Our water laboratories still shake separating funnels by hand to draw oils and organics out of samples. We want a bench-top automatic liquid-liquid extractor that treats four samples at once.

1. Each of the four positions takes a sample of 100 to 1,000 ml with up to 150 ml of hexane, about 1.1 kg of liquid. Mixing, settling and draining happen in the same separating funnel.
2. Two samples must be able to run on a different time from the other two. Mixing lasts up to 5 minutes and stops by itself. Its strength is set by hand for each sample.
3. While one pair is still mixing, the layers in the other pair must settle undisturbed.
4. Sample and solvent may touch only glass and PTFE. Necks are 24/29 ground joints, like our spare glass. All glass comes out for washing without tools.
5. A tall 1,000 ml beaker, 95 mm across and 180 mm high, must stand under each outlet.
6. It works in a fume cupboard, on a space 800 mm wide and 450 mm deep, with 1,100 mm of clear height. Everything that sticks out or hangs down counts, also while the funnels are being filled.
7. Empty, it weighs no more than 10 kg. Full, it must not fall over when tilted 10 degrees in any direction.
8. The supply is 220 V, 50 Hz, through our standard leads with C13 plugs. Water or hexane spilled over it must not reach live parts.
9. A technician must be able to change worn parts with hand tools.
10. We expect 100 a year, at a price in the middle of the market. The maker is a small sheet-metal and machining shop. It can't pay for moulds or press tools, and it has nobody to develop electronics.

---

**Mixing while the glass stands still**

Four full positions hold 4.4 kg of liquid, which has to be mixed hard, left still and drained from below. A shaking rack is the obvious answer. With its glass, about 0.29 kg a set, it would swing 5.6 kg. At 4 Hz and 20 mm each way that is 5.6 × (2π × 4)² × 0.02 = 71 N, on a narrow instrument that (see below) tips at 33 N. Stirrers would put four motors over open solvent, with paddles small enough to pass a 24/29 neck. Blowing air through the liquid needs only a glass tube down each neck, and everything powered can sit apart from the glass, as drawn in the base. I choose air.

Its price is solvent carried off. Ten litres of air in 5 minutes, saturated with hexane at 16 kPa, take 10 × 0.16 / 0.84 / 24 × 86 = 7 g. The vapour goes into the fume cupboard, but whether the laboratories can bear that loss, and light organics with it, has still to be asked.

The dip tube ends in four jets 235 mm below the rim, inside the funnel's 20-degree cone. Only π/3 × tan²20° × 28.5³ = 3 ml lies below them. A 100 ml sample covers the jets by about 60 mm and a full funnel by about 190 mm, which is 1.9 kPa. With hose and check valve I allow 3 to 5 kPa, an estimate still to be tested.

One pump with a manifold fails on mixed volumes: the shallow funnel resists 1.3 kPa less and takes the air. Four single pumps double the mounts and wiring. Two twin-outlet diaphragm pumps match the two timed pairs and give every funnel its own path. Each outlet is ordered for 2 l/min at 6 kPa. The pumps lie far below the liquid, so each path has a check valve. A small brass ball valve on the deck sets the strength, and the friction of its PTFE seats holds the setting.

For timing, an electronic control would need development that this maker can't do. A clockwork 5-minute timer with a contact that opens at zero does the job. The contact is rated 3 A and the pump draws 0.07 A. Five minutes over 300 degrees is 60 degrees a minute, so the dial can carry a mark every 5 seconds. A V-ring on the shaft keeps spills out and costs the spring about 0.003 N m, an estimate to be tried on the first timers.

**A rack that lets the funnels lift out**

I buy pear-shaped 1,000 ml funnels complete with PTFE stopcocks. They hold 1,240 ml up to the neck: 1,150 ml of liquid and 35 ml of dip tube and bubbles leave 55 ml free. The bulbs are 122 mm across; a pitch of 137.5 mm leaves 15.5 mm between them and makes the base 550 mm wide.

Each funnel rests by its cone in an 88 mm seat. The stopcock reaches 34 mm from the funnel's axis, so it passes the seat and the funnel lifts out whole, without clamps. With the shelf's top 536 mm above the bench, the stem's tip is 222 mm above the deck, which leaves 42 mm over the beaker.

The shelf is 8 mm phenolic laminate, cut on a router. Folded steel would put the glass on a thin metal edge. Across a seat 112 mm of width remains. The moment there is about 3.2 N m, so the stress is 3,200 / (112 × 8² / 6) = 2.7 MPa. Sag is about 1 mm.

A stopper lifted for filling trails 235 mm of dip tube, and without a rest it would have to stay in the hand. Behind the gaps between the funnels the shelf therefore has four loose PTFE bushes, one for each stopper. The 23 mm bore takes the stopper's cone, and the dip tube hangs free, its tip 190 mm above the deck. The stopper's head stays 12 mm clear of the bulbs.

Four posts carry the shelf. Solid 16 mm stainless rod would weigh 2.6 kg; tube with a 1.2 mm wall weighs 0.7 kg, which matters against a 10 kg limit. The hardest sideways push is the one that tips the full instrument over its end: 126 N × 238 / 532 = 56 N at the shelf. Shared by four posts, and taking no help from the shelf, it bends each foot with 14.1 N × 410 mm = 5.8 N m. The bored tube end has a section modulus of 166 mm³, so it sees about 35 MPa.

One millimetre of deck can't hold that moment. An aluminium pillar under each post therefore carries it on to the bottom and a foot bar. The M6 stud is drawn up to 5 N m, about 4.2 kN. That keeps the 14 mm joint face closed up to about 8.9 N m.

With rubber feet right under the pillars, 77 mm from the middle, 18 N at the shelf would tip the full instrument front to back. I want it to take a quarter of its own weight, whatever that is, and this needs 532 / 4 = 133 mm. Two aluminium bars of 25 × 5 mm, screwed to the pillars through the bottom, carry the feet out to 140 mm. Just before it tips, a foot bends its bar with 63 N × 63 mm = 4 N m, about 73 MPa beside the screw. The bars' ends are milled 1 mm lower, so that front panel and rear wall don't bear on them.

**Keeping a wet top off a mains base**

The deck is flat, so a spill runs off and down the walls. Deck, sides and rear are one hood of 1 mm stainless with three bends. A welded box would need dressing before powder coating. The front panel and the bottom slide inside with 0.4 mm of play a side, and angled lips lead them in. The hood laps the panel's top flange, and sealant fills that groove and both rear corners. Every deck screw and valve has a bonded seal. The valve's hose tail is also its nut and clamps the deck between two of them.

There are no vents in the walls. Two pumps give off 16 W; over 0.28 m² of case at 8 W/m²K that is about 7 K, and slots in the bottom let the case breathe. At the rear, a stainless cowl throws run-off 31 mm out from the wall, over a gasketed C14 inlet and a booted two-pole switch.

The pumps run at 50 Hz under glass that must settle. Each 354 g pump sits on four hollow silicone balls of about 0.9 N/mm. It rings at √(3,600 / 0.354) / 2π = 16 Hz, so about a ninth of the upright force gets through. A folded steel bracket carries both pumps and hangs from the deck by two screws. Its front flange also roofs the circuit board, whose plugs end 16 mm behind the panel's flange.

The board only distributes: a fuse for each side, plugs for timer and pump, and a snubber across each coil. The fuses and snubbers aren't in the model yet. Hood, panel and bottom each have an earth stud. The straps are 255 and 305 mm long, so either sheet can lie beside the open case. The outer hoses are 880 mm long, because a stopper lifted right out takes 845 mm.

**Building and opening it**

At 100 a year, laser cutting, folding and turning need no tools of their own; glass, valves, pumps and timers are bought. The hood gets its mains parts and cowl first, then posts with pillars, valves, and the bracket with its pumps. Inner hoses follow, then the front panel with its timers, the bottom, the foot bars, the shelf with its rests and the glass. For service the glass and the loose stopper rests come off, the case is turned over, and two foot bars and seven screws free the bottom. The timer's screws lie outside the glued dial plate, so a timer changes without disturbing it.

**Against the brief**

Three changes asked for below aren't in the model that follows yet, and all three hold up its release: the outside box, the hose guide and the board's fuses and snubbers.

1. Volume: met at 100 ml, with the jets covered by about 60 mm. At the fullest the still liquid fits, 1,150 ml in 1,240, but the 55 ml free during mixing rest on a guess at the bubbles. Whether a full funnel foams or splashes out of its vent, and how well 2 l/min mixes it, is to be tested.
2. Two times up to 5 minutes: met, since each pair has its own 5-minute timer, which stops its pump at zero. Strength: each sample has its own valve, but how finely a ball valve of 4 mm bore throttles 2 l/min isn't shown. Its flow must be measured over the handle's angle, and a needle valve take its place if it is too coarse.
3. Undisturbed settling: to be tested; the mounts are calculated only.
4. Glass and PTFE, 24/29 necks, no tools: met for the liquid. The air passes silicone hose, so a blank extraction must show that it brings nothing in.
5. Beaker: met, 42 mm spare in height but only about 6 mm to the valve handle behind. The beaker hides its valve, so the air is set first.
6. Space: counts as missed during filling unless a lifted stopper is held in the hand, since on its rest its hose hangs slacker, and how far out that reaches is unknown. Otherwise met: about 710 mm wide over the hoses, 385 mm deep from the front feet to the hoses, and 974 mm high with a stopper lifted clear. The left hose hangs about 160 mm beyond the base and can be snagged. A guide at the shelf's rear must keep it and the second hose, which hangs out about 70 mm, behind the base; the depth this takes is to be tried, also with the stoppers on their rests, where the hoses hang slacker.
7. Mass: met by estimate, about 8.4 kg. Tilt: met by estimate. The full centre of mass is about 350 mm up and the feet stand 140 mm from the middle, so it tips at atan(140 / 350) = 22 degrees. A push of 126 × 140 / 532 = 33 N at the shelf, front to back, still tips it. Without the powered parts and their bracket, 1.6 kg low in the base, the centre of mass rises to about 393 mm; it then tips at about 20 degrees, or at 110 × 140 / 532 = 29 N.
8. Supply: met, with a C14 inlet for the C13 plugs and pumps for 220 V, 50 Hz. Spills: missed for hexane vapour, to be tested for liquid. They depend on careful sealing, and the post feet, the timer screws, the case screws in the walls and the front panel's side seams have no seals of their own. Switch and timer contacts are not explosion-protected, so the cupboard must be drawing whenever hexane is used. Even then the pumps can suck a spill's vapour in through the bottom slots: pumps, timers, switch and board must move to a box outside the cupboard, out of reach of spills, which sends in only air; its place and the longer hoses' losses are to be worked out.
9. Service: met, mostly from below, with the glass off.
10. Tooling: met, no moulds or press tools. Electronics: no control to develop, but the board's fuses and snubbers must still be chosen and laid out, by someone outside the maker's shop. Price: not costed; parts and labour must be added up and set against the market before release.

design.py (build123d, millimetres) builds the pieces and their assembly, and ends with product, the parts list, where each made piece names the folder of its shop programs. Its other words: bodies: what moves as one, the first standing still; joins: how the copies of a body hold; joints: a tree, each at 0 in the pose drawn; stops: copies that meet at the end of a range; cables: drawn only; order: each copy with the way it comes from, and how far; show: about six seconds of the product at work; comes_out: pulls right out; slings: cloth or cord fast to two bodies; in_place: wound, tied or threaded where it sits; carries: the load of its use; yearly: how many are made in a year; spec: the ratings, loads, sizes and flows of such a product; drives: what moves each axis; tools: tool points with their payload. Part 1 of 2:

FILE: design.py
"""Four-position liquid-liquid extractor: air from two timed twin pumps stirs four 1000 ml separating funnels."""

from math import cos, radians, sin, sqrt, tan

from build123d import *


X, Y, Z = Vector(1, 0, 0), Vector(0, 1, 0), Vector(0, 0, 1)
STANDING = (Align.CENTER, Align.CENTER, Align.MIN)
HANGING = (Align.CENTER, Align.CENTER, Align.MAX)
SIDES = (-1, 1)

# Standard fasteners
CLEAR = {3: 3.4, 4: 4.5, 5: 5.5, 6: 6.6}
PITCH = {3: 0.5, 4: 0.7, 5: 0.8, 6: 1}
TAP_DRILL = {d: d - pitch for d, pitch in PITCH.items()}
PAN_HEAD = {3: (5.6, 2.4), 4: (8, 3.1)}  # ISO 7045: across, high
NUT = {3: (5.5, 2.4), 4: (7, 3.2), 5: (8, 4)}  # ISO 4032: flats, high
CLINCH = {3: (4.2, 6.3, 1.5), 4: (5.4, 7.9, 2)}  # hole, body, high
G14_D, G14_PITCH = 13.16, 1.337  # ISO 228 G1/4

# Case
BASE_W, BASE_D, BASE_H = 550, 210, 110
FOOT_D, FOOT_H, FOOT_STEM_D, FOOT_HEAD_D, FOOT_HEAD_H = 20, 8, 6, 8, 3  # FOOT_H is the case's height above the bench, bars included
FOOT_Y, BAR_W, BAR_T, BAR_CORNER, BAR_STEP_Y = 140, 25, 5, 5, 98
BAR_SCREW_L, BAR_SCREW_HEAD_D, BAR_SCREW_HEAD_H = 16, 12, 3
DECK_Z = FOOT_H + BASE_H
SHEET, BRACKET_T = 1, 2  # every brake bend has an inside radius of one thickness
BEND = 2 * SHEET
CORNER_GAP, BEAD = 0.3, 2  # the slit at a folded corner, and the width of a bead of sealant
CASE_PLAY = 0.4  # a side, between nested sheets: 0.07 for the powder and 0.3 for the bends' scatter
NEST_W, NEST_D = BASE_W - 2 * (SHEET + CASE_PLAY), BASE_D - 2 * (SHEET + CASE_PLAY)
LEAD_L, LEAD_ANGLE, LEAD_ROOM = 5, 20, 22  # lips that guide a flange between the walls, and the room for them at the bottom's corners
FLANGE, FLANGE_SCREW, CASE_HOLE = 15, 8, 3.8  # the holes take up the bends' scatter
DECK_SCREW_PITCH, DECK_SCREW_INSET = 165, 7.5
SIDE_SCREW_Y, REAR_SCREW_PITCH, PANEL_SCREW_Z = 60, 200, 35
VENT_W, VENT_L, VENT_PITCH, VENTS, VENT_X = 3, 50, 9, 10, 140  # slots in the bottom, where no spill runs in

# Rack
STATION_PITCH = BASE_W / 4
STATIONS = [(k - 1.5) * STATION_PITCH for k in range(4)]
POST_X, POST_Y, POST_D, POST_H = 238, 77, 16, 410
POST_WALL, POST_BORE, POST_BORE_L, POST_CHAMFER, POST_SCREW = 1.2, 14, 9, 0.3, 6
PLUG_D, PLUG_L, PLUG_RIM, PLUG_LEAD = POST_BORE - 0.06, 8, 4, 1  # a slip fit
WELD_VENT_D, WELD_VENT_R = 2.5, 4.8
TUBE_L = POST_H - 2 * PLUG_RIM
STUD_D, STUD_L, STUD_THREAD, STUD_CHAMFER = 5, 14, 8, 0.6
POST_SCREW_L, POST_SCREW_THREAD = 15, 12.5
PILLAR_HEX, PILLAR_L, PILLAR_MOUTH, PILLAR_THREAD, PILLAR_HOLE = 14, BASE_H - 2 * SHEET, 2, 16, 19
SHELF_D, SHELF_T, SHELF_CORNER = 200, 8, 2
SHELF_Z = DECK_Z + POST_H
SEAT_D, SEAT_CHAMFER = 88, 1
REST_X, REST_BORE, REST_D, REST_PLAY, REST_FLANGE_D, REST_FLANGE_T = 45, 23, 28, 0.4, 34, 2  # stopper rests, in line with the rear posts

# Funnel, with heights from the stopcock's axis
COCK_Z = 418
SEAT_H = SHELF_Z + SHELF_T - SEAT_CHAMFER - COCK_Z
GLASS, BULB_WALL = 2, 1.5
CONE_ANGLE, BULB_D, BELLY_R, SHOULDER_R = 20, 122, 130, 51
THROAT_D, STEM_D, STEM_L = 11, 9, 78
RIM_H, NECK_D, NECK_BLEND, LIP_D, LIP_H = 264, 28, 7, 33, 4
JOINT_D, JOINT_L, JOINT_TAPER = 24, 29, 1 / 10  # ISO 383 ground joint 24/29
FUNNEL_TURNS = (0, -20, 105, -90)
COCK_TURNS = (0, 0, 90, 90)  # 0 is open

# Stopcock, along its own axis from the cross bore
BARREL_L, BARREL_D, BARREL_BEAD = 30, 18, 1.3
COCK_LARGE_D, COCK_TAPER, COCK_BORE = 15.2, 1 / 5, 4  # standard PTFE stopcock 15.2/30
COCK_D = COCK_LARGE_D - COCK_TAPER * BARREL_L / 2
COCK_SMALL_Z, COCK_LARGE_Z, COCK_HEAD_Z, COCK_TAIL_Z = -14, 16, 31, -29
COCK_PLAY, COCK_TAIL_D, COCK_THREAD, COCK_FLAT, COCK_EDGE = 0.04, 6, 11, 2.2, 0.8
HANDLE_Z, HANDLE_L, HANDLE_D, HANDLE_GRIP, HANDLE_TIP_D, COCK_ROUND = 24, 42, 7, 16, 6, 2
COCK_NUT_D, COCK_NUT_H, COCK_NUT_FLUTES, COCK_WASHER_T, COCK_WASHER_PLAY = 14, 8, 12, 3, 0.15
RING_CORD, RING_SQUEEZED = 3, 2.5

# Stopper, with heights from the funnel's rim
STOPPER_FLANGE_D, STOPPER_FLANGE_H, STOPPER_H = 32, 15, 20
GLASS_TUBE_D, GLASS_TUBE_BORE, GLASS_BEND = 6, 4, 7
INLET_H, INLET_REACH, VENT_OFFSET, VENT_H, VENT_RISE = 34, 12, 8, 29, 10
OLIVE_D, OLIVE_L = 8.5, 15
DIP_L, DIP_BULB_D = 235, 9
STOPPER_LIFT = 250
STOPPER_TURNS = (-30, -20, -35, -35)

# Hoses: silicone, 6 x 9
HOSE_D, HOSE_BORE, HOSE_BEND, HOSE_END, HOSE_GRIP = 9, 6, 25, 15, 0.6
BARB_D, BARB_BORE, BARB_TOOTH = 7, 4, 4
HOSE_L = 880  # a stopper that is lifted right out takes 845
HOSE_WAYS = (
    [(-271, 72, 693), (-380, 146, 508), (-421, 226, 372), (-334, 213, 303), (-237, 157, 262)],
    [(-177, 48, 658), (-316, 146, 512), (-336, 155, 363), (-241, 130, 267), (-114, 103, 230)],
    [(-43, 51, 661), (-162, 179, 504), (-166, 203, 362), (-47, 171, 281), (45, 120, 237)],
    [(92, 57, 660), (7, 200, 495), (1, 230, 337), (109, 191, 260), (187, 130, 220)],
)

# Air valve, with heights from the ball's centre; the handle faces the front
VALVE_HOLE, VALVE_SEAL = 13.5, (22, 13.7, 1.5)  # bonded seal: outside, bore, thick
VALVE_FOOT, VALVE_HEX, VALVE_D, VALVE_TOP, VALVE_BARB = 19, 17, 17, 22, 19
VALVE_NECK_D, END_HEX, END_HEX_Z, END_HEX_H, BARE_SHANK = 12, 13, 14, 6, 6  # the end cap that carries the barb, whose shank the hose leaves bare
VALVE_Z = DECK_Z + VALVE_SEAL[2] + VALVE_FOOT
BALL_D, VALVE_STEM_D, VALVE_HUB_D, VALVE_HUB_Y, VALVE_HUB_L, WING_SPAN = 10, 5, 14, 12, 7, 36
STOP_W, STOP_R = 5, 10
SPIGOT_L, TAIL_H, TAIL_DEPTH = 10, 13, 10  # stock G1/4 ends: any spigot from 9 to 12 engages 5 to 8 and stays 2 or more off the tail's floor
TAIL_Z = DECK_Z - SHEET - VALVE_SEAL[2]
CHECK_D, CHECK_L, BARB_L = 14, 14, 13

# Timer and dial
DIAL_X, DIAL_Z, DIAL_D, DIAL_HOLE = 165, FOOT_H + BASE_H / 2, 54, 7
DIAL_SCREWS = 62
DIAL_SWEEP, MINUTES, TICKS_A_MINUTE = 300, 5, 12  # what the dials set, and over what range
TICK_W, TICK_DEPTH, TICK_R, TICK_SHORT, TICK_LONG = 0.4, 0.3, 16, 5, 9
KNOB_FOOT_D, KNOB_FOOT_H, KNOB_D, KNOB_NECK_H, KNOB_H, KNOB_EDGE = 30, 3, 23, 6.5, 17, 0.5
KNOB_Z, KNOB_BORE = 2, 6
KNOB_SCREW, KNOB_SCREW_L, KNOB_SCREW_Z = 3, 8, 9.5
FLUTES, FLUTE_D, FLUTE_DEPTH, POINTER_W = 10, 6, 0.7, 1.5
CAP_D, CAP_PLAY = 19, 0.3
TIMER_D, TIMER_L, TIMER_EAR_T, SHAFT_L, SHAFT_FLAT = 50, 28, 5, 14, 1.5  # 6 mm D shaft
V_RING_C, V_RING_L, V_RING_ROOM = 2, 3, 12  # V-ring VA-6: section, fitted length, and the recess for it in the knob
V_RING_DEPTH = SHEET + V_RING_L - KNOB_Z
KNOB_BORE_L = SHAFT_L - KNOB_Z  # the knob seats on the shaft's end, which keeps it off the dial and sets the V-ring's length

# Twin pump, about the middle of its case at the height of its outlets, which face +x
PUMP_X, PUMP_Y, PUMP_Z = 69, -10, 50
PUMP_L, PUMP_W, PUMP_H, PUMP_BASE, PUMP_CORNER, PUMP_EDGE, PUMP_LID = 100, 62, 44, 18, 8, 3, 10
PUMP_TOP = PUMP_H - PUMP_BASE
OUTLET_Y, INTAKE_X, INTAKE_D, INTAKE_H = 10, 25, 20, 3
EAR_D, EAR_T, GROMMET_X, GROMMET_D, GROMMET_H = 14, 2, -35, 10, 3
PUMP_LEADS = [(GROMMET_X, s * 2, PUMP_TOP + GROMMET_H) for s in SIDES]
PIVOT_X, PIVOT_Y, PIVOT_D, PIVOT_L, PIVOT_PLAY = 40, 18, 5, 18, 0.06
ARM_L, ARM_T, ARM_H, ARM_SWING, ARM_PLAY = 48, 1.2, 12, 2.5, 0.2
MAGNET_W, MAGNET_T, ARM_ROOM, BUFFER_X, BUFFER_D = 12, 6, 20, 40, 8
MOUNT_D, MOUNT_H, MOUNT_WALL, MOUNT_HOLE, MOUNT_BORE = 17, 12, 1, 7, 4  # hollow damping ball, as it sits under the pump
MOUNT_SHOULDER_D, MOUNT_SHOULDER_H, MOUNT_HEAD_D, MOUNT_HEAD_H = 9, 1, 11, 2
MOUNTS = [(sx * (PUMP_L / 2 + 7), sy * 21) for sx in SIDES for sy in SIDES]

# Pump bracket and board
TRAY_Z = PUMP_Z - PUMP_BASE - MOUNT_H - BRACKET_T
TRAY_W, TRAY_D, TRAY_CORNER, LEG_W, LEG_END = 268, 58, 4, 100, 85
LEG_Y = {-1: 48, 1: 67}  # the front leg stands back, so that its flange roofs the board and its plugs
SCREW_SEAL, DECK_SEAL = (7, 4.5, 1), (7, 3.6, 1)  # bonded seals that keep spills out
BOARD_W, BOARD_H, BOARD_T, BOARD_CORNER, BOARD_Z, BOARD_SCREW_HOLE, STANDOFF_L = 100, 70, 1.6, 2, 73, 3.2, 10
BOARD_SCREWS = [(sx * 42, sy * 29) for sx in SIDES for sy in SIDES]
PIN_PITCH, PIN, PIN_HOLE, WAFER_H, PLUG_H = 7.92, 1.14, 1.7, 3.2, 13  # JST VH
SOCKETS = {"J1": (0, 25), "J2": (-38, -12), "J3": (38, -12), "J4": (-38, 12), "J5": (38, 12)}  # mains, timers, coils

# Mains parts in the rear wall
MAINS_Z, INLET_X, SWITCH_X, EARTH_Z, EARTH_D = 70, -130, -175, 72, 4
INLET_CUT, INLET_SCREWS, INLET_FLANGE_T, INLET_L = (27.5, 31.5), 36, 3, 18  # IEC 60320 C14 with a fuse drawer
INLET_LAND, GASKET_T, GASKET_SQUEEZED = 3, 1.5, 1
SWITCH_CUT, SWITCH_L, ROCKER_SWING = (22, 28), 18, 24
BEZEL, BEZEL_T = tuple(size + 4 for size in SWITCH_CUT), 2
BOOT_WALL, BOOT_H, BOOT_LIP, BOOT_LIP_SQUEEZED = 0.8, 9, 1, 0.8
COWL_X, COWL_Z, COWL_W, COWL_L, COWL_SLOPE = -150, 102, 110, 30, 15  # its eaves stay 3 over a C13 plug
COWL_FLANGE, COWL_CHEEK, COWL_CORNER, COWL_SCREW_PITCH, COWL_SCREW_H = 12, 15, 3, 80, 7
COWL_T = 1.5  # it stands out, and takes knocks
COWL_BEND = 2 * COWL_T
INLET_TABS = [(-7, 6), (7, 6), (0, -8)]  # neutral, fused live, earth
SWITCH_TABS = [(x, y) for y in (6, -6) for x in (5, -5)]  # neutral and live in, neutral and live out
TIMER_TABS = [(s * 6, 12) for s in SIDES]
TAB_W, TAB_T, TAB_L, SLEEVE_L = 4.8, 0.8, 8, 16
LUG_T, LUG_L, LUG_D, STAR_T = 0.8, 16, 4, 0.9
WIRE_D, WIRE_BEND, STRAP_LOOP = 2.2, 9, (-222, -58, 102)
LOOM_X, LOOM_CLIPS, LOOM_BASE, LOOM_BASE_T, LOOM_W, LOOM_H = -68, (0, -50), 19, 1.5, 6, 7.5
VOLTS, COIL_WATTS, COIL_AMPS = 220, 8, 0.07


# ---------------------------------------------------------------- places


def seat(at, out, x=None):
    """A place whose z points along out."""
    return Plane(origin=at, z_dir=out, x_dir=x or (Y if abs(Vector(out).X) > 0.5 else X)).location


def seen_from(place, seats):
    return [place.inverse() * s for s in seats]


def behind(s, depth):
    """The place that faces the other way, depth under a seat."""
    return s * Pos(0, 0, -depth) * Rot(180, 0, 0)


HOOD_AT = seat((0, 0, DECK_Z), -Z)
PANEL_AT = seat((0, -BASE_D / 2, FOOT_H), Y, -X)
BOTTOM_AT = Pos(0, 0, FOOT_H)
BRACKET_AT = Pos(0, 0, TRAY_Z)
BOARD_AT = seat((0, BRACKET_T - LEG_Y[-1] - STANDOFF_L, BOARD_Z), -Y)
POSTS = [Pos(sx * POST_X, sy * POST_Y, DECK_Z) for sx in SIDES for sy in SIDES]
FOOT_BARS = [Pos(s * POST_X, 0, FOOT_H - BAR_T) for s in SIDES]
BAR_SCREWS = [seat((sx * POST_X, sy * POST_Y, FOOT_H), -Z) for sx in SIDES for sy in SIDES]
FEET = [seat((sx * POST_X, sy * FOOT_Y, FOOT_H - BAR_T), -Z) for sx in SIDES for sy in SIDES]
DECK_SCREWS = [Pos((k - 1.5) * DECK_SCREW_PITCH, DECK_SCREW_INSET - BASE_D / 2, DECK_Z) for k in range(4)]
SIDE_SCREWS = [seat((s * BASE_W / 2, FLANGE_SCREW - BASE_D / 2, PANEL_SCREW_Z), s * X) for s in SIDES]
PANEL_SCREWS = DECK_SCREWS + SIDE_SCREWS
BOTTOM_SCREWS = [seat((s * BASE_W / 2, k * SIDE_SCREW_Y, FOOT_H + FLANGE_SCREW), s * X) for s in SIDES for k in SIDES]
BOTTOM_SCREWS += [seat((k * REAR_SCREW_PITCH, BASE_D / 2, FOOT_H + FLANGE_SCREW), Y) for k in (-1, 0, 1)]
WALL_SCREWS = SIDE_SCREWS + BOTTOM_SCREWS
BRACKET_SCREWS = [Pos(0, s * POST_Y, DECK_Z) for s in SIDES]
VALVE_SEATS = [Pos(x, POST_Y, DECK_Z) for x in STATIONS]
VALVES = [Pos(x, POST_Y, VALVE_Z) for x in STATIONS]
DIALS = [seat((s * DIAL_X, -BASE_D / 2, DIAL_Z), -Y) for s in SIDES]
DIAL_FIXINGS = [dial * Pos(s * DIAL_SCREWS / 2, 0) for dial in DIALS for s in SIDES]
MAINS_CUTS = [seat((x, BASE_D / 2, MAINS_Z), Y, -X) for x in (INLET_X, SWITCH_X)]
INLET_AT, SWITCH_AT = (cut * Pos(0, 0, gasket) for cut, gasket in zip(MAINS_CUTS, (GASKET_SQUEEZED, BOOT_LIP_SQUEEZED)))
INLET_FIXINGS = [MAINS_CUTS[0] * Pos(s * INLET_SCREWS / 2, 0) for s in SIDES]
COWL_ROOT = seat((COWL_X, BASE_D / 2, COWL_Z), Y, -X)
COWL_AT = COWL_ROOT * Pos(0, 0, COWL_BEND) * Rot(90 + COWL_SLOPE, 0, 0) * Pos(0, 0, COWL_T)
COWL_SCREWS = [COWL_ROOT * Pos(s * COWL_SCREW_PITCH / 2, COWL_SCREW_H) for s in SIDES]
REAR_CORNERS = [Pos(s * (BASE_W / 2 - BEND), BASE_D / 2 - BEND, DECK_Z - BEND) * Rot(0, 0, 45 - 45 * s) for s in SIDES]
HOOD_EARTH = seat((-BASE_W / 2, 0, EARTH_Z), X)
PANEL_EARTH = seat((-NEST_W / 2, FLANGE_SCREW - BASE_D / 2, EARTH_Z), X, -Z)
BOTTOM_EARTH = seat((-DIAL_X, SIDE_SCREW_Y, FOOT_H), Z, -X)
FUNNELS = [Pos(x, 0, COCK_Z) * Rot(0, 0, turn) for x, turn in zip(STATIONS, FUNNEL_TURNS)]
COCKS = [funnel * seat((0, 0, 0), X, Z) * Rot(0, 0, turn) for funnel, turn in zip(FUNNELS, COCK_TURNS)]
STOPPERS = [Pos(x, 0, COCK_Z + RIM_H) * Rot(0, 0, turn) for x, turn in zip(STATIONS, STOPPER_TURNS)]
RESTS = [Pos(x + REST_X * (-1) ** k, POST_Y, SHELF_Z + SHELF_T) for k, x in enumerate(STATIONS)]
PUMPS = [Pos(s * PUMP_X, PUMP_Y, PUMP_Z) * Rot(0, 0, 90 - 90 * s) for s in SIDES]
ARMS = [pump * Pos(PIVOT_X, s * PIVOT_Y) for pump in PUMPS for s in SIDES]
OUTLETS = [pump * seat((PUMP_L / 2, s * OUTLET_Y, 0), X) for pump in PUMPS for s in SIDES]
MOUNT_SEATS = [pump * Pos(x, y, -PUMP_BASE - MOUNT_H) for pump in PUMPS for x, y in MOUNTS]
STANDOFFS = [BOARD_AT * Pos(x, y, -STANDOFF_L) for x, y in BOARD_SCREWS]
BOARD_SOCKETS = [BOARD_AT * Pos(x, y, BOARD_T) * Rot(0, 0, 90 if x else 0) for x, y in SOCKETS.values()]
# Each riser leaves its valve toward its pump: the outer ones forward, the inner ones outward.
RISERS = [Pos(x, POST_Y, PUMP_Z) * Rot(0, 0, turn) for x, turn in zip(STATIONS, (-90, 180, 0, -90))]
CHECK_REACH = HOSE_BEND + HOSE_END + 1 + CHECK_L / 2
PUMP_HOSE_X = PUMP_X + PUMP_L / 2 + 1
TABS = [behind(INLET_AT * Pos(x, y), INLET_L) for x, y in INLET_TABS]
TABS += [behind(SWITCH_AT * Pos(x, y), SWITCH_L) for x, y in SWITCH_TABS]
TABS += [behind(dial * Pos(x, y), SHEET + TIMER_L) for dial in DIALS for x, y in TIMER_TABS]
# The inlet's earth lies under a nut of its own; the straps to panel and bottom follow it.
EARTHS = [HOOD_EARTH, PANEL_EARTH, BOTTOM_EARTH]
LUGS = [stud * Pos(0, 0, SHEET + STAR_T) for stud in EARTHS]
LUGS += [HOOD_EARTH * Pos(0, 0, SHEET + STAR_T + NUT[4][1] + (k + 1) * LUG_T) * Rot(0, 0, turn) for k, turn in enumerate((180, -90))]
STARS = [*(stud * Pos(0, 0, SHEET) for stud in EARTHS), LUGS[4] * Pos(0, 0, LUG_T)]
EARTH_NUTS = [*(lug * Pos(0, 0, LUG_T) for lug in LUGS[:3]), STARS[3] * Pos(0, 0, STAR_T)]
WIRE_CLIPS = [seat((LOOM_X, y, DECK_Z - SHEET), -Z) for y in LOOM_CLIPS]


# ---------------------------------------------------------------- sections that several pieces share


def flange_section(height, t, angle=90):
    """A bend that starts at the origin, along x, and turns up toward y; its leg ends height above the sheet's underside."""
    with BuildSketch() as section:
        with Locations((0, 2 * t)):
            Circle(2 * t)
            Circle(t, mode=Mode.SUBTRACT)
        rays = [radians(angle * k / 4) for k in range(5)]
        Polygon((0, 2 * t), *[(6 * t * sin(a), 2 * t * (1 - 3 * cos(a))) for a in rays], align=None, mode=Mode.INTERSECT)
        if height > 2 * t:
            with Locations((t, 2 * t)):
                Rectangle(t, height - 2 * t, align=Align.MIN)
    return section.sketch


def flange(at, out, height, t=SHEET, up=Z):
    """That section at the edge of a sheet, ready to be extruded both ways along the edge."""
    return Plane(origin=at, x_dir=out, z_dir=out.cross(up)) * flange_section(height, t)


def slanted_section(angle, length, t=SHEET):
    """A bend of less than a right angle, and the flat that follows it."""
    with BuildSketch() as section:
        add(flange_section(0, t, angle))
        with Locations(Pos(0, 2 * t) * Rot(0, 0, angle) * Pos(0, -2 * t)):
            Rectangle(length, t, align=Align.MIN)
    return section.sketch


def lead_in(at, out):
    """The section of the lip that leans inward from the end of a flange."""
    return Plane(origin=Vector(at) + out * BEND + Z * FLANGE, x_dir=Z, z_dir=out.cross(Z)) * slanted_section(LEAD_ANGLE, LEAD_L)


def turned(*corners):
    """Half of an axial section, from (radius, z) corners."""
    with BuildSketch(Plane.XZ) as section:
        with BuildLine():
            Polyline(*corners, close=True)
        make_face()
    return section.sketch


def hexagon(flats, z=0):
    with BuildSketch(Plane.XY.offset(z)) as section:
        RegularPolygon(flats / 2, 6, major_radius=False)
    return section.sketch


def barb(start, length, way=1):
    """A hose barb's section from z = start, for hose of 6 mm bore."""
    root, tip = HOSE_BORE / 2, start + way * length
    teeth = [(r, tip - way * BARB_TOOTH * (k + 1)) for k in range(3) for r in (BARB_D / 2, root)]
    return turned((0, start), (0, tip), (root - 0.2, tip), *teeth, (root, start))


def olive():
    """The section of a glass hose connection."""
    r, bore = GLASS_TUBE_D / 2, GLASS_TUBE_BORE / 2
    with BuildSketch(Plane.XZ) as section:
        with BuildLine():
            ThreePointArc((r, 0), (OLIVE_D / 2, OLIVE_L / 2), (r, OLIVE_L))
            Polyline((r, OLIVE_L), (bore, OLIVE_L), (bore, 0), (r, 0))
        make_face()
    return section.sketch


def ring(plane, outside, bore):
    with BuildSketch(plane) as section:
        Circle(outside / 2)
        Circle(bore / 2, mode=Mode.SUBTRACT)
    return section.sketch


def make_washer(outside, bore, thickness):
    with BuildPart() as washer:
        extrude(ring(Plane.XY, outside, bore), thickness)
    return washer.part


# ---------------------------------------------------------------- case


def make_hood():
    """Deck, sides and rear wall in one piece, lying on the deck."""
    half, rear = BASE_W / 2 - BEND, BEND - BASE_D / 2
    with BuildPart() as hood:
        with Locations((0, BEND / 2)):
            Box(2 * half, BASE_D - BEND, SHEET, align=STANDING)
        for s in SIDES:
            extrude(flange((s * half, BEND / 2, 0), s * X, BEND), (BASE_D - BEND) / 2, both=True)
        extrude(flange((0, rear, 0), -Y, BEND), half, both=True)
        # The sides overlap the rear wall's ends.
        with Locations(*[(s * (BASE_W - SHEET) / 2, 0, BEND) for s in SIDES]):
            Box(SHEET, BASE_D, BASE_H - BEND, align=STANDING)
        with Locations((0, (SHEET - BASE_D) / 2, BEND)):
            Box(BASE_W - 2 * (SHEET + CORNER_GAP), SHEET, BASE_H - BEND, align=STANDING)
        for seats, d in ((WALL_SCREWS, CASE_HOLE), (DECK_SCREWS + INLET_FIXINGS, CLEAR[3]), (COWL_SCREWS, CLINCH[3][0]), (BRACKET_SCREWS, CLEAR[4]), (POSTS, CLEAR[POST_SCREW]), (VALVE_SEATS, VALVE_HOLE), ([HOOD_EARTH], EARTH_D)):
            with Locations(*seen_from(HOOD_AT, seats)):
                Cylinder(d / 2, 2 * BEND, mode=Mode.SUBTRACT)
        for place, size in zip(seen_from(HOOD_AT, MAINS_CUTS), (INLET_CUT, SWITCH_CUT)):
            with Locations(place):
                Box(*size, 2 * BEND, mode=Mode.SUBTRACT)
    return hood.part


def make_cowl():
    """Lies on its roof, which sheds what runs down the rear wall clear of inlet and switch; its cheeks brace it and lead what runs off its ends to their outer corners"""
    half, slope = COWL_W / 2 - COWL_BEND, radians(COWL_SLOPE)
    wall = [((z + COWL_T) * tan(slope) - (COWL_BEND - CORNER_GAP) / cos(slope), z) for z in (COWL_CHEEK, COWL_BEND)]
    with BuildPart() as cowl:
        Box(2 * half, COWL_L, COWL_T, align=(Align.CENTER, Align.MIN, Align.MIN))
        extrude(Plane((0, 0, COWL_T), x_dir=-Y, z_dir=X) * slanted_section(90 - COWL_SLOPE, COWL_FLANGE, COWL_T), half, both=True)
        for s in SIDES:
            extrude(flange((s * half, COWL_L / 2, 0), s * X, COWL_BEND, COWL_T), COWL_L / 2, both=True)
            with BuildSketch(Plane.YZ.offset(s * (COWL_W - COWL_T) / 2)) as cheek:
                Polygon((COWL_L, COWL_BEND), (COWL_L, COWL_CHEEK), *wall, align=None)
                fillet(cheek.vertices().group_by(Axis.Y)[-1], COWL_CORNER)
            extrude(amount=COWL_T / 2, both=True)
        with Locations(*seen_from(COWL_AT, COWL_SCREWS)):
            Cylinder(CLEAR[3] / 2, 2 * COWL_BEND, mode=Mode.SUBTRACT)
    return cowl.part


def make_cowl_seal():
    """Sealant on the rear wall along the top and both ends of the cowl's flange; it plugs the corner reliefs and beds the cheeks' rear edges"""
    with BuildPart() as bead:
        with BuildSketch():
            with Locations((0, -COWL_CHEEK)):
                Rectangle(COWL_W + 2 * BEAD, COWL_CHEEK + COWL_FLANGE + BEAD, align=(Align.CENTER, Align.MIN))
        extrude(amount=BEAD)
        chamfer(bead.edges().group_by(Axis.Z)[-1].sort_by(Axis.Y)[1:], 0.75 * BEAD)
        with Locations((0, COWL_FLANGE)):
            Box(COWL_W - 2 * COWL_BEND, COWL_CHEEK + COWL_FLANGE, BEAD, align=(Align.CENTER, Align.MAX, Align.MIN), mode=Mode.SUBTRACT)
        with GridLocations(COWL_W - COWL_BEND, 0, 2, 1):
            Box(COWL_BEND, COWL_BEND + COWL_T, COWL_BEND, align=(Align.CENTER, Align.MAX, Align.MIN))
        add(COWL_ROOT.inverse() * COWL_AT * make_cowl(), mode=Mode.SUBTRACT)
    return bead.part


def make_corner_seal():
    """Sealant that plugs the relief at a rear corner of the deck flush, and runs down inside over the slit between the walls"""
    with BuildPart() as bead:
        Sphere(BEND)
        Box(BEND, BEND, BEND, align=Align.MIN, mode=Mode.INTERSECT)
        with BuildSketch():
            Polygon((SHEET, SHEET), (SHEET - BEAD, SHEET), (SHEET, SHEET - BEAD), align=None)
        extrude(amount=BEND - BASE_H)
    return bead.part


def make_front_panel():
    """Lies on its face, with its lower edge on the x axis; it fits under the deck and between the hood's sides."""
    half, top = NEST_W / 2 - BEND, BASE_H - SHEET - BEND
    with BuildPart() as panel:
        Box(2 * half, top, SHEET, align=(Align.CENTER, Align.MIN, Align.MIN))
        extrude(flange((0, top, 0), Y, FLANGE), half, both=True)
        for s in SIDES:
            # The side flanges end above the bottom's floor.
            root = (s * half, (top + BEND) / 2, 0)
            extrude(flange(root, s * X, FLANGE), (top - BEND) / 2, both=True)
            extrude(lead_in(root, s * X), (top - BEND) / 2, both=True)
        for seats, d in ((PANEL_SCREWS, CLINCH[3][0]), (DIALS, DIAL_HOLE), (DIAL_FIXINGS, CLEAR[3]), ([PANEL_EARTH], EARTH_D)):
            with Locations(*seen_from(PANEL_AT, seats)):
                Cylinder(d / 2, 3 * BEND, mode=Mode.SUBTRACT)
    return panel.part


def make_lap_seal():
    """Sealant that fills the groove between the panel's bend and the deck's front edge flush, from wall to wall"""
    with BuildPart() as bead:
        with BuildSketch(Plane.YZ):
            Rectangle(BEND, BEND, align=(Align.MIN, Align.MAX))
            with Locations((BEND, -BEND)):
                Circle(BEND, mode=Mode.SUBTRACT)
        extrude(amount=NEST_W / 2 - BEND, both=True)
        # It also plugs the relief at each upper corner of the panel.
        with BuildSketch(Plane.XZ) as corners:
            with Locations((NEST_W / 2 - BEND, 0)):
                Rectangle(BEND + CASE_PLAY, BEND, align=(Align.MIN, Align.MAX))
            fillet(corners.vertices().group_by(Axis.X)[-1].sort_by(Axis.Y)[-1], SHEET)
            mirror(about=Plane.YZ)
        extrude(amount=-BEND)
    return bead.part


def make_bottom():
    """A shallow pan inside the walls, whose side flanges leave room for the front panel's"""
    half_w, half_d = NEST_W / 2 - BEND, NEST_D / 2 - BEND
    with BuildPart() as bottom:
        Box(2 * half_w, 2 * half_d, SHEET, align=STANDING)
        for s in SIDES:
            for root, way, half in (((0, s * half_d, 0), s * Y, half_w), ((s * half_w, 0, 0), s * X, half_d - LEAD_ROOM)):
                extrude(flange(root, way, FLANGE), half, both=True)
                extrude(lead_in(root, way), half, both=True)
        for seats, d in ((BOTTOM_SCREWS, CLINCH[3][0]), (BAR_SCREWS, CLEAR[POST_SCREW]), ([BOTTOM_EARTH], EARTH_D)):
            with Locations(*seen_from(BOTTOM_AT, seats)):
                Cylinder(d / 2, 3 * BEND, mode=Mode.SUBTRACT)
        with BuildSketch():
            with Locations(*[(s * VENT_X, PUMP_Y) for s in SIDES]), GridLocations(VENT_PITCH, 0, VENTS, 1):
                SlotOverall(VENT_L, VENT_W, rotation=90)
        extrude(amount=SHEET, mode=Mode.SUBTRACT)
    return bottom.part


def make_pump_bracket():
    """A tray for both pumps that hangs from the deck by two legs; the front leg carries the board"""
    t = BRACKET_T
    height = DECK_Z - SHEET - TRAY_Z
    with BuildPart() as bracket:
        with BuildSketch() as tray:
            with Locations((0, PUMP_Y)):
                RectangleRounded(TRAY_W, TRAY_D, TRAY_CORNER)
            with Locations((0, (LEG_Y[1] - LEG_Y[-1]) / 2)):
                Rectangle(LEG_W, LEG_Y[1] + LEG_Y[-1] - 4 * t)
            fillet([v for v in tray.vertices() if abs(v.X) == LEG_W / 2 and abs(v.Y - PUMP_Y) == TRAY_D / 2], TRAY_CORNER)
        extrude(amount=t)
        for s, y in LEG_Y.items():
            extrude(flange((0, s * (y - 2 * t), 0), s * Y, height - 2 * t, t), LEG_W / 2, both=True)
            extrude(flange((0, s * (y - t), height - 2 * t), Z, LEG_END - y + t, t, up=s * Y), LEG_W / 2, both=True)
        for seats, d in ((BRACKET_SCREWS, CLINCH[4][0]), (MOUNT_SEATS, MOUNT_HOLE), (STANDOFFS, CLINCH[3][0])):
            with Locations(*seen_from(BRACKET_AT, seats)):
                Cylinder(d / 2, 4 * t, mode=Mode.SUBTRACT)
    return bracket.part


def make_pillar():
    """Carries a post on from the deck to the bottom and a foot bar, so that the thin deck takes no moment"""
    with BuildPart() as pillar:
        extrude(hexagon(PILLAR_HEX), PILLAR_L)
        with Locations(Rot(180, 0, 0), Pos(0, 0, PILLAR_L)):
            CounterBoreHole(TAP_DRILL[POST_SCREW] / 2, POST_SCREW / 2, PILLAR_THREAD, PILLAR_HOLE)
            Hole(CLEAR[POST_SCREW] / 2, PILLAR_MOUTH)
    return pillar.part


def make_foot_bar():
    """Clamps the bottom to two pillars and carries two feet out beyond the case; its ends are milled down, clear of front panel and rear wall"""
    with BuildPart() as bar:
        Box(BAR_W, 2 * FOOT_Y + FOOT_D, BAR_T, align=STANDING)
        fillet(bar.edges().filter_by(Axis.Z), BAR_CORNER)
        with Locations(*[(0, s * (BAR_STEP_Y + FOOT_Y / 2), BAR_T) for s in SIDES]):
            Box(BAR_W, FOOT_Y, SHEET, align=HANGING, mode=Mode.SUBTRACT)
        with Locations(*[(0, s * FOOT_Y, 0) for s in SIDES]):
            Cylinder(FOOT_STEM_D / 2, 3 * BAR_T, mode=Mode.SUBTRACT)
        with Locations(*[Pos(0, s * POST_Y, 0) * Rot(180, 0, 0) for s in SIDES]):
            CounterSinkHole(CLEAR[POST_SCREW] / 2, BAR_SCREW_HEAD_D / 2, counter_sink_angle=90)
    return bar.part


def make_bar_screw():
    """Countersunk, with its face at z = 0"""
    head, shank = BAR_SCREW_HEAD_D / 2, POST_SCREW / 2
    with BuildPart() as screw:
        revolve(turned((0, 0), (head, 0), (shank, -BAR_SCREW_HEAD_H), (shank, -BAR_SCREW_L), (0, -BAR_SCREW_L)))
        extrude(hexagon(4), -2, mode=Mode.SUBTRACT)
    return screw.part


def make_foot():
    """Rubber, under z = 0 of its bar; its head is pulled up through the bar's end"""
    grip = BAR_T - SHEET
    with BuildPart() as foot:
        Cylinder(FOOT_D / 2, FOOT_H - BAR_T, align=STANDING)
        chamfer(foot.edges().sort_by(Axis.Z)[-1], 1)
        Cylinder(FOOT_STEM_D / 2, grip, align=HANGING)
        with Locations((0, 0, -grip)):
            Cone(FOOT_STEM_D / 2 - 0.5, FOOT_HEAD_D / 2, FOOT_HEAD_H, align=HANGING)
    return foot.part


# ---------------------------------------------------------------- rack


def make_post_tube():
    with BuildPart() as tube:
        extrude(ring(Plane.XY, POST_D, POST_D - 2 * POST_WALL), TUBE_L)
        with Locations(Pos(0, 0, 0), Pos(0, 0, TUBE_L) * Rot(180, 0, 0)):
            Cylinder(POST_BORE / 2, POST_BORE_L, align=STANDING, mode=Mode.SUBTRACT)
            Cone(POST_BORE / 2 + POST_CHAMFER, POST_BORE / 2, POST_CHAMFER, align=STANDING, mode=Mode.SUBTRACT)
    return tube.part


def plug_section(d, length):
    """A stud, a rim as wide as the tube, and the spigot that centres it there until the rim is welded."""
    end = PLUG_RIM + PLUG_L
    stud = (0, -length), (d / 2 - STUD_CHAMFER, -length), (d / 2, STUD_CHAMFER - length), (d / 2, 0)
    return turned(*stud, (POST_D / 2, 0), (POST_D / 2, PLUG_RIM), (PLUG_D / 2, PLUG_RIM), (PLUG_D / 2, end - PLUG_LEAD), (PLUG_D / 2 - PLUG_LEAD / 2, end), (0, end))


def make_post_foot():
    """Its stud passes the deck; the pillar is drawn up on it to 5 N m with thread lock, and a bar's screw only to 3 N m"""
    with BuildPart() as foot:
        revolve(plug_section(POST_SCREW, POST_SCREW_L))
    return foot.part


def make_post_stud():
    """The hole, which the shelf covers, vents the tube while it is welded"""
    with BuildPart() as stud:
        revolve(plug_section(STUD_D, STUD_L))
        with Locations((WELD_VENT_R, 0)):
            Hole(WELD_VENT_D / 2)
    return stud.part


def make_shelf():
    """White compact laminate, which bears the solvents and sags 1 mm under 6.5 kg."""
    with BuildPart() as shelf:
        with BuildSketch():
            RectangleRounded(BASE_W, SHELF_D, SHELF_CORNER)
            with GridLocations(2 * POST_X, 2 * POST_Y, 2, 2):
                Circle(CLEAR[STUD_D] / 2, mode=Mode.SUBTRACT)
            with Locations(*[tuple(rest.position)[:2] for rest in RESTS]):
                Circle((REST_D + REST_PLAY) / 2, mode=Mode.SUBTRACT)
        extrude(amount=SHELF_T)
        with Locations(*[(x, 0, SHELF_T) for x in STATIONS]):
            CounterSinkHole(SEAT_D / 2, SEAT_D / 2 + SEAT_CHAMFER, counter_sink_angle=90)
    return shelf.part


def make_stopper_rest():
    """A bush that drops into the shelf and takes a lifted stopper by its cone, with the dip tube hanging free below"""
    with BuildPart() as rest:
        extrude(ring(Plane.XY, REST_FLANGE_D, REST_BORE), REST_FLANGE_T)
        extrude(ring(Plane.XY, REST_D, REST_BORE), -SHELF_T)
    return rest.part


# ---------------------------------------------------------------- glass and stopcock


def pear_section(wall):
    """Half of the funnel from stem to rim: its outside, or with a wall the room within."""
    slope = radians(CONE_ANGLE)
    belly_x, shoulder_x = BULB_D / 2 - BELLY_R, BULB_D / 2 - SHOULDER_R
    widest = SEAT_H + (belly_x + BELLY_R * cos(slope) - SEAT_D / 2) / tan(slope) + BELLY_R * sin(slope)
    belly, shoulder = BELLY_R - wall, SHOULDER_R - wall
    cone_top = (belly_x + belly * cos(slope), widest - belly * sin(slope))
    throat, stem = THROAT_D / 2 - wall, STEM_D / 2 - wall
    cone_foot = (throat, cone_top[1] - (cone_top[0] - throat) / tan(slope))
    neck = (JOINT_D - JOINT_L * JOINT_TAPER) / 2 if wall else NECK_D / 2
    root = (neck, widest + sqrt(shoulder**2 - (neck - shoulder_x) ** 2))
    rim = neck + (RIM_H - root[1]) * JOINT_TAPER / 2
    with BuildSketch(Plane.XZ) as section:
        with BuildLine():
            Polyline(root, (rim, RIM_H), (0, RIM_H), (0, -STEM_L), (stem, -STEM_L), (stem, -COCK_D / 2), (throat, COCK_D / 2), cone_foot, cone_top)
            RadiusArc(cone_top, (BULB_D / 2 - wall, widest), -belly)
            RadiusArc((BULB_D / 2 - wall, widest), root, -shoulder)
        make_face()
        if not wall:
            fillet(section.vertices().sort_by_distance((*root, 0))[0], NECK_BLEND)
    return section.sketch


def cock_radius(z):
    return (COCK_D + z * COCK_TAPER) / 2


def make_funnel():
    """Pear-shaped, with the stopcock's barrel along x. It holds 1240 ml up to its neck: 1000 of sample, 150 of solvent, 35 of dip tube and bubbles, 55 free."""
    half = BARREL_L / 2
    along = seat((0, 0, 0), X, Z)
    with BuildPart() as funnel:
        revolve(pear_section(0))
        with Locations((0, 0, RIM_H)):
            Cylinder(LIP_D / 2, LIP_H, align=HANGING)
        fillet(funnel.edges().filter_by(GeomType.CIRCLE).filter_by(lambda e: abs(e.radius - LIP_D / 2) < 0.01), 1)
        revolve(pear_section(BULB_WALL), mode=Mode.SUBTRACT)
        with Locations(along):
            Cone(BARREL_D / 2 - 1, BARREL_D / 2 + 1, BARREL_L)
        for s in SIDES:
            with Locations(along * Pos(0, 0, s * (half - 2))):
                Torus(BARREL_D / 2 + s - 0.5, BARREL_BEAD + 0.5)
        with Locations(along):
            Cone(cock_radius(-half), cock_radius(half), BARREL_L, mode=Mode.SUBTRACT)
        Cylinder(COCK_BORE / 2, 2 * BARREL_D, mode=Mode.SUBTRACT)
        # The stem's tip is ground aslant.
        split(bisect_by=Plane((0, 0, 3 - STEM_L), z_dir=(1, 0, 2)))
    return funnel.part


def make_stopper():
    """A hollow 24/29 cone: the left arm runs on as the dip tube, the right arm vents the head space."""
    small, large = (JOINT_D - JOINT_L * JOINT_TAPER) / 2 - 0.02, JOINT_D / 2 - 0.02
    brim = STOPPER_FLANGE_D / 2
    with BuildLine(Plane.XZ) as inlet:
        FilletPolyline((0, -DIP_L), (0, INLET_H), (-INLET_REACH, INLET_H), radius=GLASS_BEND)
    with BuildLine(Plane.XZ) as vent:
        riser = Line((VENT_OFFSET, STOPPER_FLANGE_H + 1), (VENT_OFFSET, VENT_H))
        JernArc((VENT_OFFSET, VENT_H), (0, 1), GLASS_BEND, VENT_RISE - 90)
    with BuildPart() as stopper:
        for wall, mode in ((0, Mode.ADD), (GLASS, Mode.SUBTRACT)):
            with BuildSketch(Plane.XZ) as head:
                with BuildLine():
                    edge = (brim - 1.4 * wall, STOPPER_FLANGE_H)
                    Polyline((0, STOPPER_H - wall), (0, -JOINT_L), (small - wall, -JOINT_L), (large - wall, 0), (large - wall - 0.5, STOPPER_FLANGE_H / 2), edge)
                    TangentArc((0, STOPPER_H - wall), edge, tangent=(1, 0))
                make_face()
                fillet(head.vertices().sort_by(Axis.X)[-1], 1.5 - wall / 2)
            revolve(mode=mode)
        with Locations((0, 0, -DIP_L)):
            Sphere(DIP_BULB_D / 2)
        for d, mode in ((GLASS_TUBE_D, Mode.ADD), (GLASS_TUBE_BORE, Mode.SUBTRACT)):
            for path, start in ((inlet, (0, 0, -DIP_L)), (vent, (VENT_OFFSET, 0, STOPPER_FLANGE_H + 1))):
                with BuildSketch(Plane(start)):
                    Circle(d / 2)
                sweep(path=path.wire(), mode=mode)
        tilt = radians(VENT_RISE)
        vent_end = (VENT_OFFSET + GLASS_BEND * (1 - sin(tilt)), 0, VENT_H + GLASS_BEND * cos(tilt))
        for end, way in (((-INLET_REACH, 0, INLET_H), -X), (vent_end, Vector(cos(tilt), 0, sin(tilt)))):
            revolve(seat(end, way) * olive(), Axis(end, way))
        # Four jets in the bulb at the dip tube's foot
        with Locations((0, 0, -DIP_L)):
            Sphere(DIP_BULB_D / 2 - 1, mode=Mode.SUBTRACT)
            for turn in ((90, 0, 0), (0, 90, 0)):
                Cylinder(1.25, 2 * DIP_BULB_D, rotation=turn, mode=Mode.SUBTRACT)
    return stopper.part


def make_stopcock_plug():
    """The bore and the handle's hole lie along x; the flat on the M6 tail drives the washer."""
    small, large = (cock_radius(z) - COCK_PLAY / 2 for z in (COCK_SMALL_Z, COCK_LARGE_Z))
    tail = COCK_TAIL_D / 2
    with BuildPart() as plug:
        revolve(turned((0, COCK_TAIL_Z), (tail, COCK_TAIL_Z), (tail, COCK_SMALL_Z), (small, COCK_SMALL_Z), (large, COCK_LARGE_Z), (large, COCK_HEAD_Z), (0, COCK_HEAD_Z)))
        chamfer(plug.edges().sort_by(Axis.Z)[0], COCK_EDGE)
        fillet(plug.edges().sort_by(Axis.Z)[-1], COCK_ROUND)
        for z, d in ((0, COCK_BORE), (HANDLE_Z, HANDLE_D)):
            with Locations(seat((0, 0, z), X)):
                Hole(d / 2)
        with Locations((COCK_FLAT, 0, COCK_SMALL_Z)):
            Box(COCK_D, COCK_D, COCK_SMALL_Z - COCK_TAIL_Z, align=(Align.MIN, Align.CENTER, Align.MAX), mode=Mode.SUBTRACT)
    return plug.part


def make_stopcock_handle():
    tip, grip = HANDLE_L / 2, HANDLE_GRIP / 2
    with BuildPart() as handle:
        revolve(turned((0, -tip), (HANDLE_TIP_D / 2, -tip), (HANDLE_D / 2, -grip), (HANDLE_D / 2, grip), (HANDLE_TIP_D / 2, tip), (0, tip)))
        fillet([handle.edges().sort_by(Axis.Z)[k] for k in (0, -1)], COCK_ROUND)
    return handle.part


def make_stopcock_washer():
    with BuildPart() as washer:
        with BuildSketch() as hole:
            Circle(COCK_TAIL_D / 2 + COCK_WASHER_PLAY)
            split(bisect_by=Plane.YZ.offset(COCK_FLAT + COCK_WASHER_PLAY), keep=Keep.BOTTOM)
        Cylinder(COCK_NUT_D / 2, COCK_WASHER_T, align=STANDING)
        extrude(hole.sketch, COCK_WASHER_T, mode=Mode.SUBTRACT)
    return washer.part


def make_stopcock_nut():
    """Fluted and tapped M6; the squeezed O-ring draws the plug in with 60 N and keeps the nut from working loose."""
    with BuildPart() as nut:
        Cylinder(COCK_NUT_D / 2, COCK_NUT_H, align=STANDING)
        chamfer(nut.edges().sort_by(Axis.Z)[-1], COCK_EDGE)
        with PolarLocations(COCK_NUT_D / 2 + 0.5, COCK_NUT_FLUTES):
            Hole(1)
        Hole(COCK_TAIL_D / 2)
    return nut.part


def make_o_ring():
    with BuildPart() as o_ring:
        Torus((COCK_TAIL_D + RING_CORD) / 2, RING_CORD / 2)
    return o_ring.part


# ---------------------------------------------------------------- air line


def make_valve_body():
    """Brass ball valve, G1/4 below and a barb above, with two stops beside its stem."""
    with BuildPart() as body:
        Cylinder(VALVE_D / 2, VALVE_FOOT + 5)
        fillet(body.edges().sort_by(Axis.Z)[-1], 1.4)
        extrude(hexagon(VALVE_HEX, -VALVE_FOOT), 7)
        Cylinder(VALVE_NECK_D / 2, END_HEX_Z, align=STANDING)
        extrude(hexagon(END_HEX, END_HEX_Z), END_HEX_H)
        with Locations((0, 0, VALVE_TOP)):
            Cone(VALVE_NECK_D / 2, HOSE_D / 2, VALVE_TOP - END_HEX_Z - END_HEX_H, align=HANGING)
        revolve(barb(VALVE_TOP, VALVE_BARB))
        with Locations((0, 0, -VALVE_FOOT)):
            Cylinder(G14_D / 2, SPIGOT_L, align=HANGING)
        with BuildSketch(Plane.XZ):
            Circle(5.5)
            with Locations((-STOP_W / 2, 0)):
                Rectangle(3, STOP_R, align=(Align.MAX, Align.MIN))
            with Locations((0, -STOP_W / 2)):
                Rectangle(STOP_R - 1, 3, align=(Align.MIN, Align.MAX))
        extrude(amount=VALVE_HUB_Y - 0.2)
        Sphere(BALL_D / 2 + 0.05, mode=Mode.SUBTRACT)
        Hole(BARB_BORE / 2)
        Cylinder(VALVE_STEM_D / 2 + 0.03, VALVE_HUB_Y, rotation=(90, 0, 0), align=STANDING, mode=Mode.SUBTRACT)
    return body.part


def valve_square():
    with BuildSketch(Plane.XZ.offset(VALVE_HUB_Y)) as square:
        Rectangle(3.5, 3.5)
    return square.sketch


def make_valve_ball():
    """Ball, stem and handle screw; the port lies across the flow."""
    with BuildPart() as ball:
        Sphere(BALL_D / 2)
        Cylinder(VALVE_STEM_D / 2, VALVE_HUB_Y, rotation=(90, 0, 0), align=STANDING)
        Cylinder(BARB_BORE / 2, 2 * BALL_D, rotation=(0, 90, 0), mode=Mode.SUBTRACT)
        extrude(valve_square(), VALVE_HUB_L)
        with Locations(seat((0, -VALVE_HUB_Y - VALVE_HUB_L, 0), -Y)):
            Cylinder(2.5, 1.6, align=STANDING)
        fillet(ball.edges().sort_by(Axis.Y)[0], 1)
    return ball.part


def make_valve_handle():
    """Two wings on a hub, with a lug that meets the body's stops."""
    tip, face = WING_SPAN / 2, VALVE_HUB_Y + VALVE_HUB_L
    with BuildPart() as handle:
        with BuildSketch() as wing:
            with BuildLine():
                Polyline((0, -VALVE_HUB_Y - 1), (VALVE_HUB_D / 2, -VALVE_HUB_Y - 1), (tip, 2 - face), (tip, -face - 5), (VALVE_HUB_D / 2 + 2, -face - 3), (4, 1 - face), (0, 1 - face), close=True)
            make_face()
            fillet(wing.vertices().group_by(Axis.X)[-1], 2.5)
            mirror(about=Plane.YZ)
        extrude(amount=2, both=True)
        with Locations(seat((0, -VALVE_HUB_Y, 0), -Y)):
            Cone(VALVE_HUB_D / 2, VALVE_HUB_D / 2 - 1, VALVE_HUB_L, align=STANDING)
        with BuildSketch(Plane.XZ.offset(VALVE_HUB_Y)):
            Polygon((-6, 3), (6, 3), (STOP_W / 2, STOP_R), (-STOP_W / 2, STOP_R), align=None)
        extrude(amount=3)
        with Locations((0, -VALVE_HUB_Y, STOP_R)):
            Box(STOP_W, 2.5, 3.5, align=(Align.CENTER, Align.MIN, Align.MAX))
        extrude(valve_square(), VALVE_HUB_L, mode=Mode.SUBTRACT)
    return handle.part


def make_hose_tail():
    """G1/4 socket at z = 0, barb below. It is the valve's nut: drawn up to 10 N m with thread lock, it clamps the deck between two bonded seals, which close the air line"""
    with BuildPart() as tail:
        extrude(hexagon(VALVE_HEX), -TAIL_H)
        revolve(barb(-TAIL_H, BARB_L, -1))
        CounterBoreHole(BARB_BORE / 2, G14_D / 2, TAIL_DEPTH)
    return tail.part


def make_check_valve():
    """Passes air toward +z"""
    with BuildPart() as check:
        Cylinder(CHECK_D / 2, CHECK_L)
        chamfer(check.edges().sort_by(Axis.Z)[-1], 3)
        for s in SIDES:
            revolve(barb(s * CHECK_L / 2, BARB_L, s))
        Hole(BARB_BORE / 2)
    return check.part


def make_inner_hose(*corners, radius=HOSE_BEND):
    with BuildPart() as hose:
        with BuildLine() as path:
            FilletPolyline(*corners, radius=radius)
        sweep(ring(Plane(corners[0], z_dir=Vector(corners[1]) - Vector(corners[0])), HOSE_D, HOSE_BORE), path.wire())
    return hose.part


def make_riser_hose():
    return make_inner_hose((HOSE_BEND + HOSE_END, 0, 0), (0, 0, 0), (0, 0, TAIL_Z - TAIL_H - 1 - PUMP_Z))


def make_far_pump_hose():
    """From a pump's front outlet to the check valve of an outer funnel"""
    start = PUMP_Y - OUTLET_Y
    return make_inner_hose((PUMP_HOSE_X, start, 0), (STATIONS[3], start, 0), (STATIONS[3], POST_Y - CHECK_REACH - CHECK_L / 2 - 1, 0))


def make_near_pump_hose():
    """From a pump's rear outlet round to the check valve of an inner funnel"""
    start, end = PUMP_Y + OUTLET_Y, STATIONS[2] + CHECK_REACH + CHECK_L / 2 + 1
    turn = end + HOSE_END + HOSE_BEND
    return make_inner_hose((PUMP_HOSE_X, start, 0), (turn, start, 0), (turn, POST_Y, 0), (end, POST_Y, 0))


def hanging_line(points, first, last):
    """A smooth line of arcs through the points, two from each to the next."""
    chords = [b - a for a, b in zip(points, points[1:])]
    ways = [first, *((p / p.dot(p) + q / q.dot(q)).normalized() for p, q in zip(chords, chords[1:])), last]
    with BuildLine() as line:
        for a, b, u, v in zip(points, points[1:], ways, ways[1:]):
            along, bent = (b - a).dot(u + v), 2 * (1 - u.dot(v))
            reach = (sqrt(along**2 + bent * (b - a).dot(b - a)) - along) / bent
            middle = (a + b + (u - v) * reach) / 2
            arc = TangentArc(a, middle, tangent=u)
            TangentArc(middle, b, tangent=arc % 1)
    return line.wire()

def make_outer_hose(k):
    """From the olive of stopper k, over which it is stretched, down behind the shelf to its valve; the origin is the stopper's."""
    cuff = seat((-INLET_REACH, 0, INLET_H), -X)
    start = (cuff * Pos(0, 0, OLIVE_L)).position
    *way, end = (Plane(STOPPERS[k]).to_local_coords(p) for p in (*HOSE_WAYS[k], (STATIONS[k], POST_Y, VALVE_Z + VALVE_TOP + VALVE_BARB + 1)))
    with BuildPart() as hose:
        sweep(ring(Plane(start, z_dir=-X), HOSE_D, HOSE_BORE), hanging_line([start, *way, end], -X, -Z))
        extrude(ring(Plane(end), HOSE_D, HOSE_BORE), BARE_SHANK - VALVE_BARB - 1)
        with BuildSketch(Plane(cuff * Rot(90, 0, 0))):
            with BuildLine():
                walls = [ThreePointArc((d / 2, 0), ((d + OLIVE_D - HOSE_BORE - HOSE_GRIP) / 2, OLIVE_L / 2), (d / 2, OLIVE_L)) for d in (HOSE_BORE, HOSE_D)]
                for t in (0, 1):
                    Line(walls[0] @ t, walls[1] @ t)
            make_face()
        revolve(axis=Axis(start, X))
    return hose.part


# ---------------------------------------------------------------- timer and dial


def ticks():
    """Angle and length of each mark; the knob is wound clockwise from zero, a long mark for each minute."""
    count = MINUTES * TICKS_A_MINUTE
    return [(-DIAL_SWEEP * k / count, TICK_SHORT if k % TICKS_A_MINUTE else TICK_LONG) for k in range(count + 1)]


def make_dial_plate():
    """The ticks are kept free of paint, and show as bright metal on the dark face."""
    with BuildPart() as dial:
        extrude(ring(Plane.XY, DIAL_D, DIAL_HOLE), SHEET)
        with BuildSketch(Plane.XY.offset(SHEET)):
            for angle, length in ticks():
                with PolarLocations(TICK_R + length / 2, 1, angle):
                    Rectangle(length, TICK_W)
        extrude(amount=-TICK_DEPTH, mode=Mode.SUBTRACT)
    return dial.part


def make_knob():
    """Bell-shaped and fluted; the pointer is a notch toward +x, the set screw comes from the other side."""
    with BuildPart() as knob:
        revolve(turned((0, 0), (KNOB_FOOT_D / 2, 0), (KNOB_FOOT_D / 2, KNOB_FOOT_H), (KNOB_D / 2, KNOB_NECK_H), (KNOB_D / 2, KNOB_H), (0, KNOB_H)))
        chamfer(knob.edges().sort_by(Axis.Z)[-1], KNOB_EDGE)
        with Locations((0, 0, KNOB_H)):
            Cylinder((CAP_D + CAP_PLAY) / 2, SHEET, align=HANGING, mode=Mode.SUBTRACT)
        Cylinder(KNOB_BORE / 2, KNOB_BORE_L, align=STANDING, mode=Mode.SUBTRACT)
        Cylinder(V_RING_ROOM / 2, V_RING_DEPTH, align=STANDING, mode=Mode.SUBTRACT)
        with BuildSketch(Plane.XY.offset(KNOB_NECK_H)):
            with PolarLocations((KNOB_D + FLUTE_D) / 2 - FLUTE_DEPTH, FLUTES, 180 / FLUTES):
                Circle(FLUTE_D / 2)
        extrude(amount=KNOB_H, mode=Mode.SUBTRACT)
        with Locations((CAP_D / 2 - 1, 0, KNOB_H)):
            Box(KNOB_D / 2, POINTER_W, SHEET, align=(Align.MIN, Align.CENTER, Align.MAX), mode=Mode.SUBTRACT)
        with Locations(seat((0, 0, KNOB_SCREW_Z), -X)):
            Cylinder(KNOB_SCREW / 2, KNOB_D, align=STANDING, mode=Mode.SUBTRACT)
    return knob.part


def make_knob_cap():
    with BuildPart() as cap:
        Cylinder(CAP_D / 2, SHEET, align=STANDING)
    return cap.part


def make_shaft_seal():
    """A V-ring that grips the timer's shaft and is backed by the knob; its lip presses on the dial plate, at z = 0, and takes about 0.003 N m to turn"""
    bore = KNOB_BORE / 2 - 0.1
    rim = bore + V_RING_C
    with BuildPart() as seal:
        revolve(turned((bore, V_RING_L), (rim, V_RING_L), (rim, V_RING_L / 2), (bore + 0.7, 1.1), (rim + 0.2, 0.1), (rim, -0.3), (bore, 0.6)))
    return seal.part


def tabs(spots, z):
    """The sections of 4.8 mm quick-connect tabs."""
    with BuildSketch(Plane.XY.offset(z)) as blades:
        with Locations(*spots):
            Rectangle(TAB_T, TAB_W)
    return blades.sketch


def sector(radius, start, end, z):
    with BuildSketch(Plane.XY.offset(z)) as fan:
        with BuildLine():
            arc = CenterArc((0, 0), radius, start, end - start)
            Polyline(arc @ 1, (0, 0), arc @ 0)
        make_face()
    return fan.sketch


def make_timer_case():
    """Clockwork run-down timer, its face at z = 0"""
    with BuildPart() as case:
        Cylinder(TIMER_D / 2, TIMER_L, align=HANGING)
        fillet(case.edges().sort_by(Axis.Z)[0], 2)
        with BuildSketch():
            SlotCenterToCenter(DIAL_SCREWS, 10)
            with GridLocations(DIAL_SCREWS, 0, 2, 1):
                Circle(3 / 2, mode=Mode.SUBTRACT)
        extrude(amount=-TIMER_EAR_T)
        extrude(tabs(TIMER_TABS, -TIMER_L), -TAB_L)
        Hole(KNOB_BORE / 2, TIMER_L - 5)
        extrude(sector(8.2, -DIAL_SWEEP - 15, 15, -8.1), 3.2, mode=Mode.SUBTRACT)
    return case.part


def make_timer_spindle():
    """The winding shaft with its stop finger; the flat begins beyond the V-ring"""
    with BuildPart() as spindle:
        with Locations((0, 0, SHEET + SHAFT_L)):
            Cylinder(KNOB_BORE / 2 - 0.02, SHEET + SHAFT_L + TIMER_L - 6, align=HANGING)
        extrude(sector(8, -15, 15, -8), 3)
        with Locations((-SHAFT_FLAT, 0, SHEET + KNOB_Z + V_RING_DEPTH + 1)):
            Box(KNOB_BORE, KNOB_BORE, SHAFT_L, align=(Align.MAX, Align.CENTER, Align.MIN), mode=Mode.SUBTRACT)
    return spindle.part
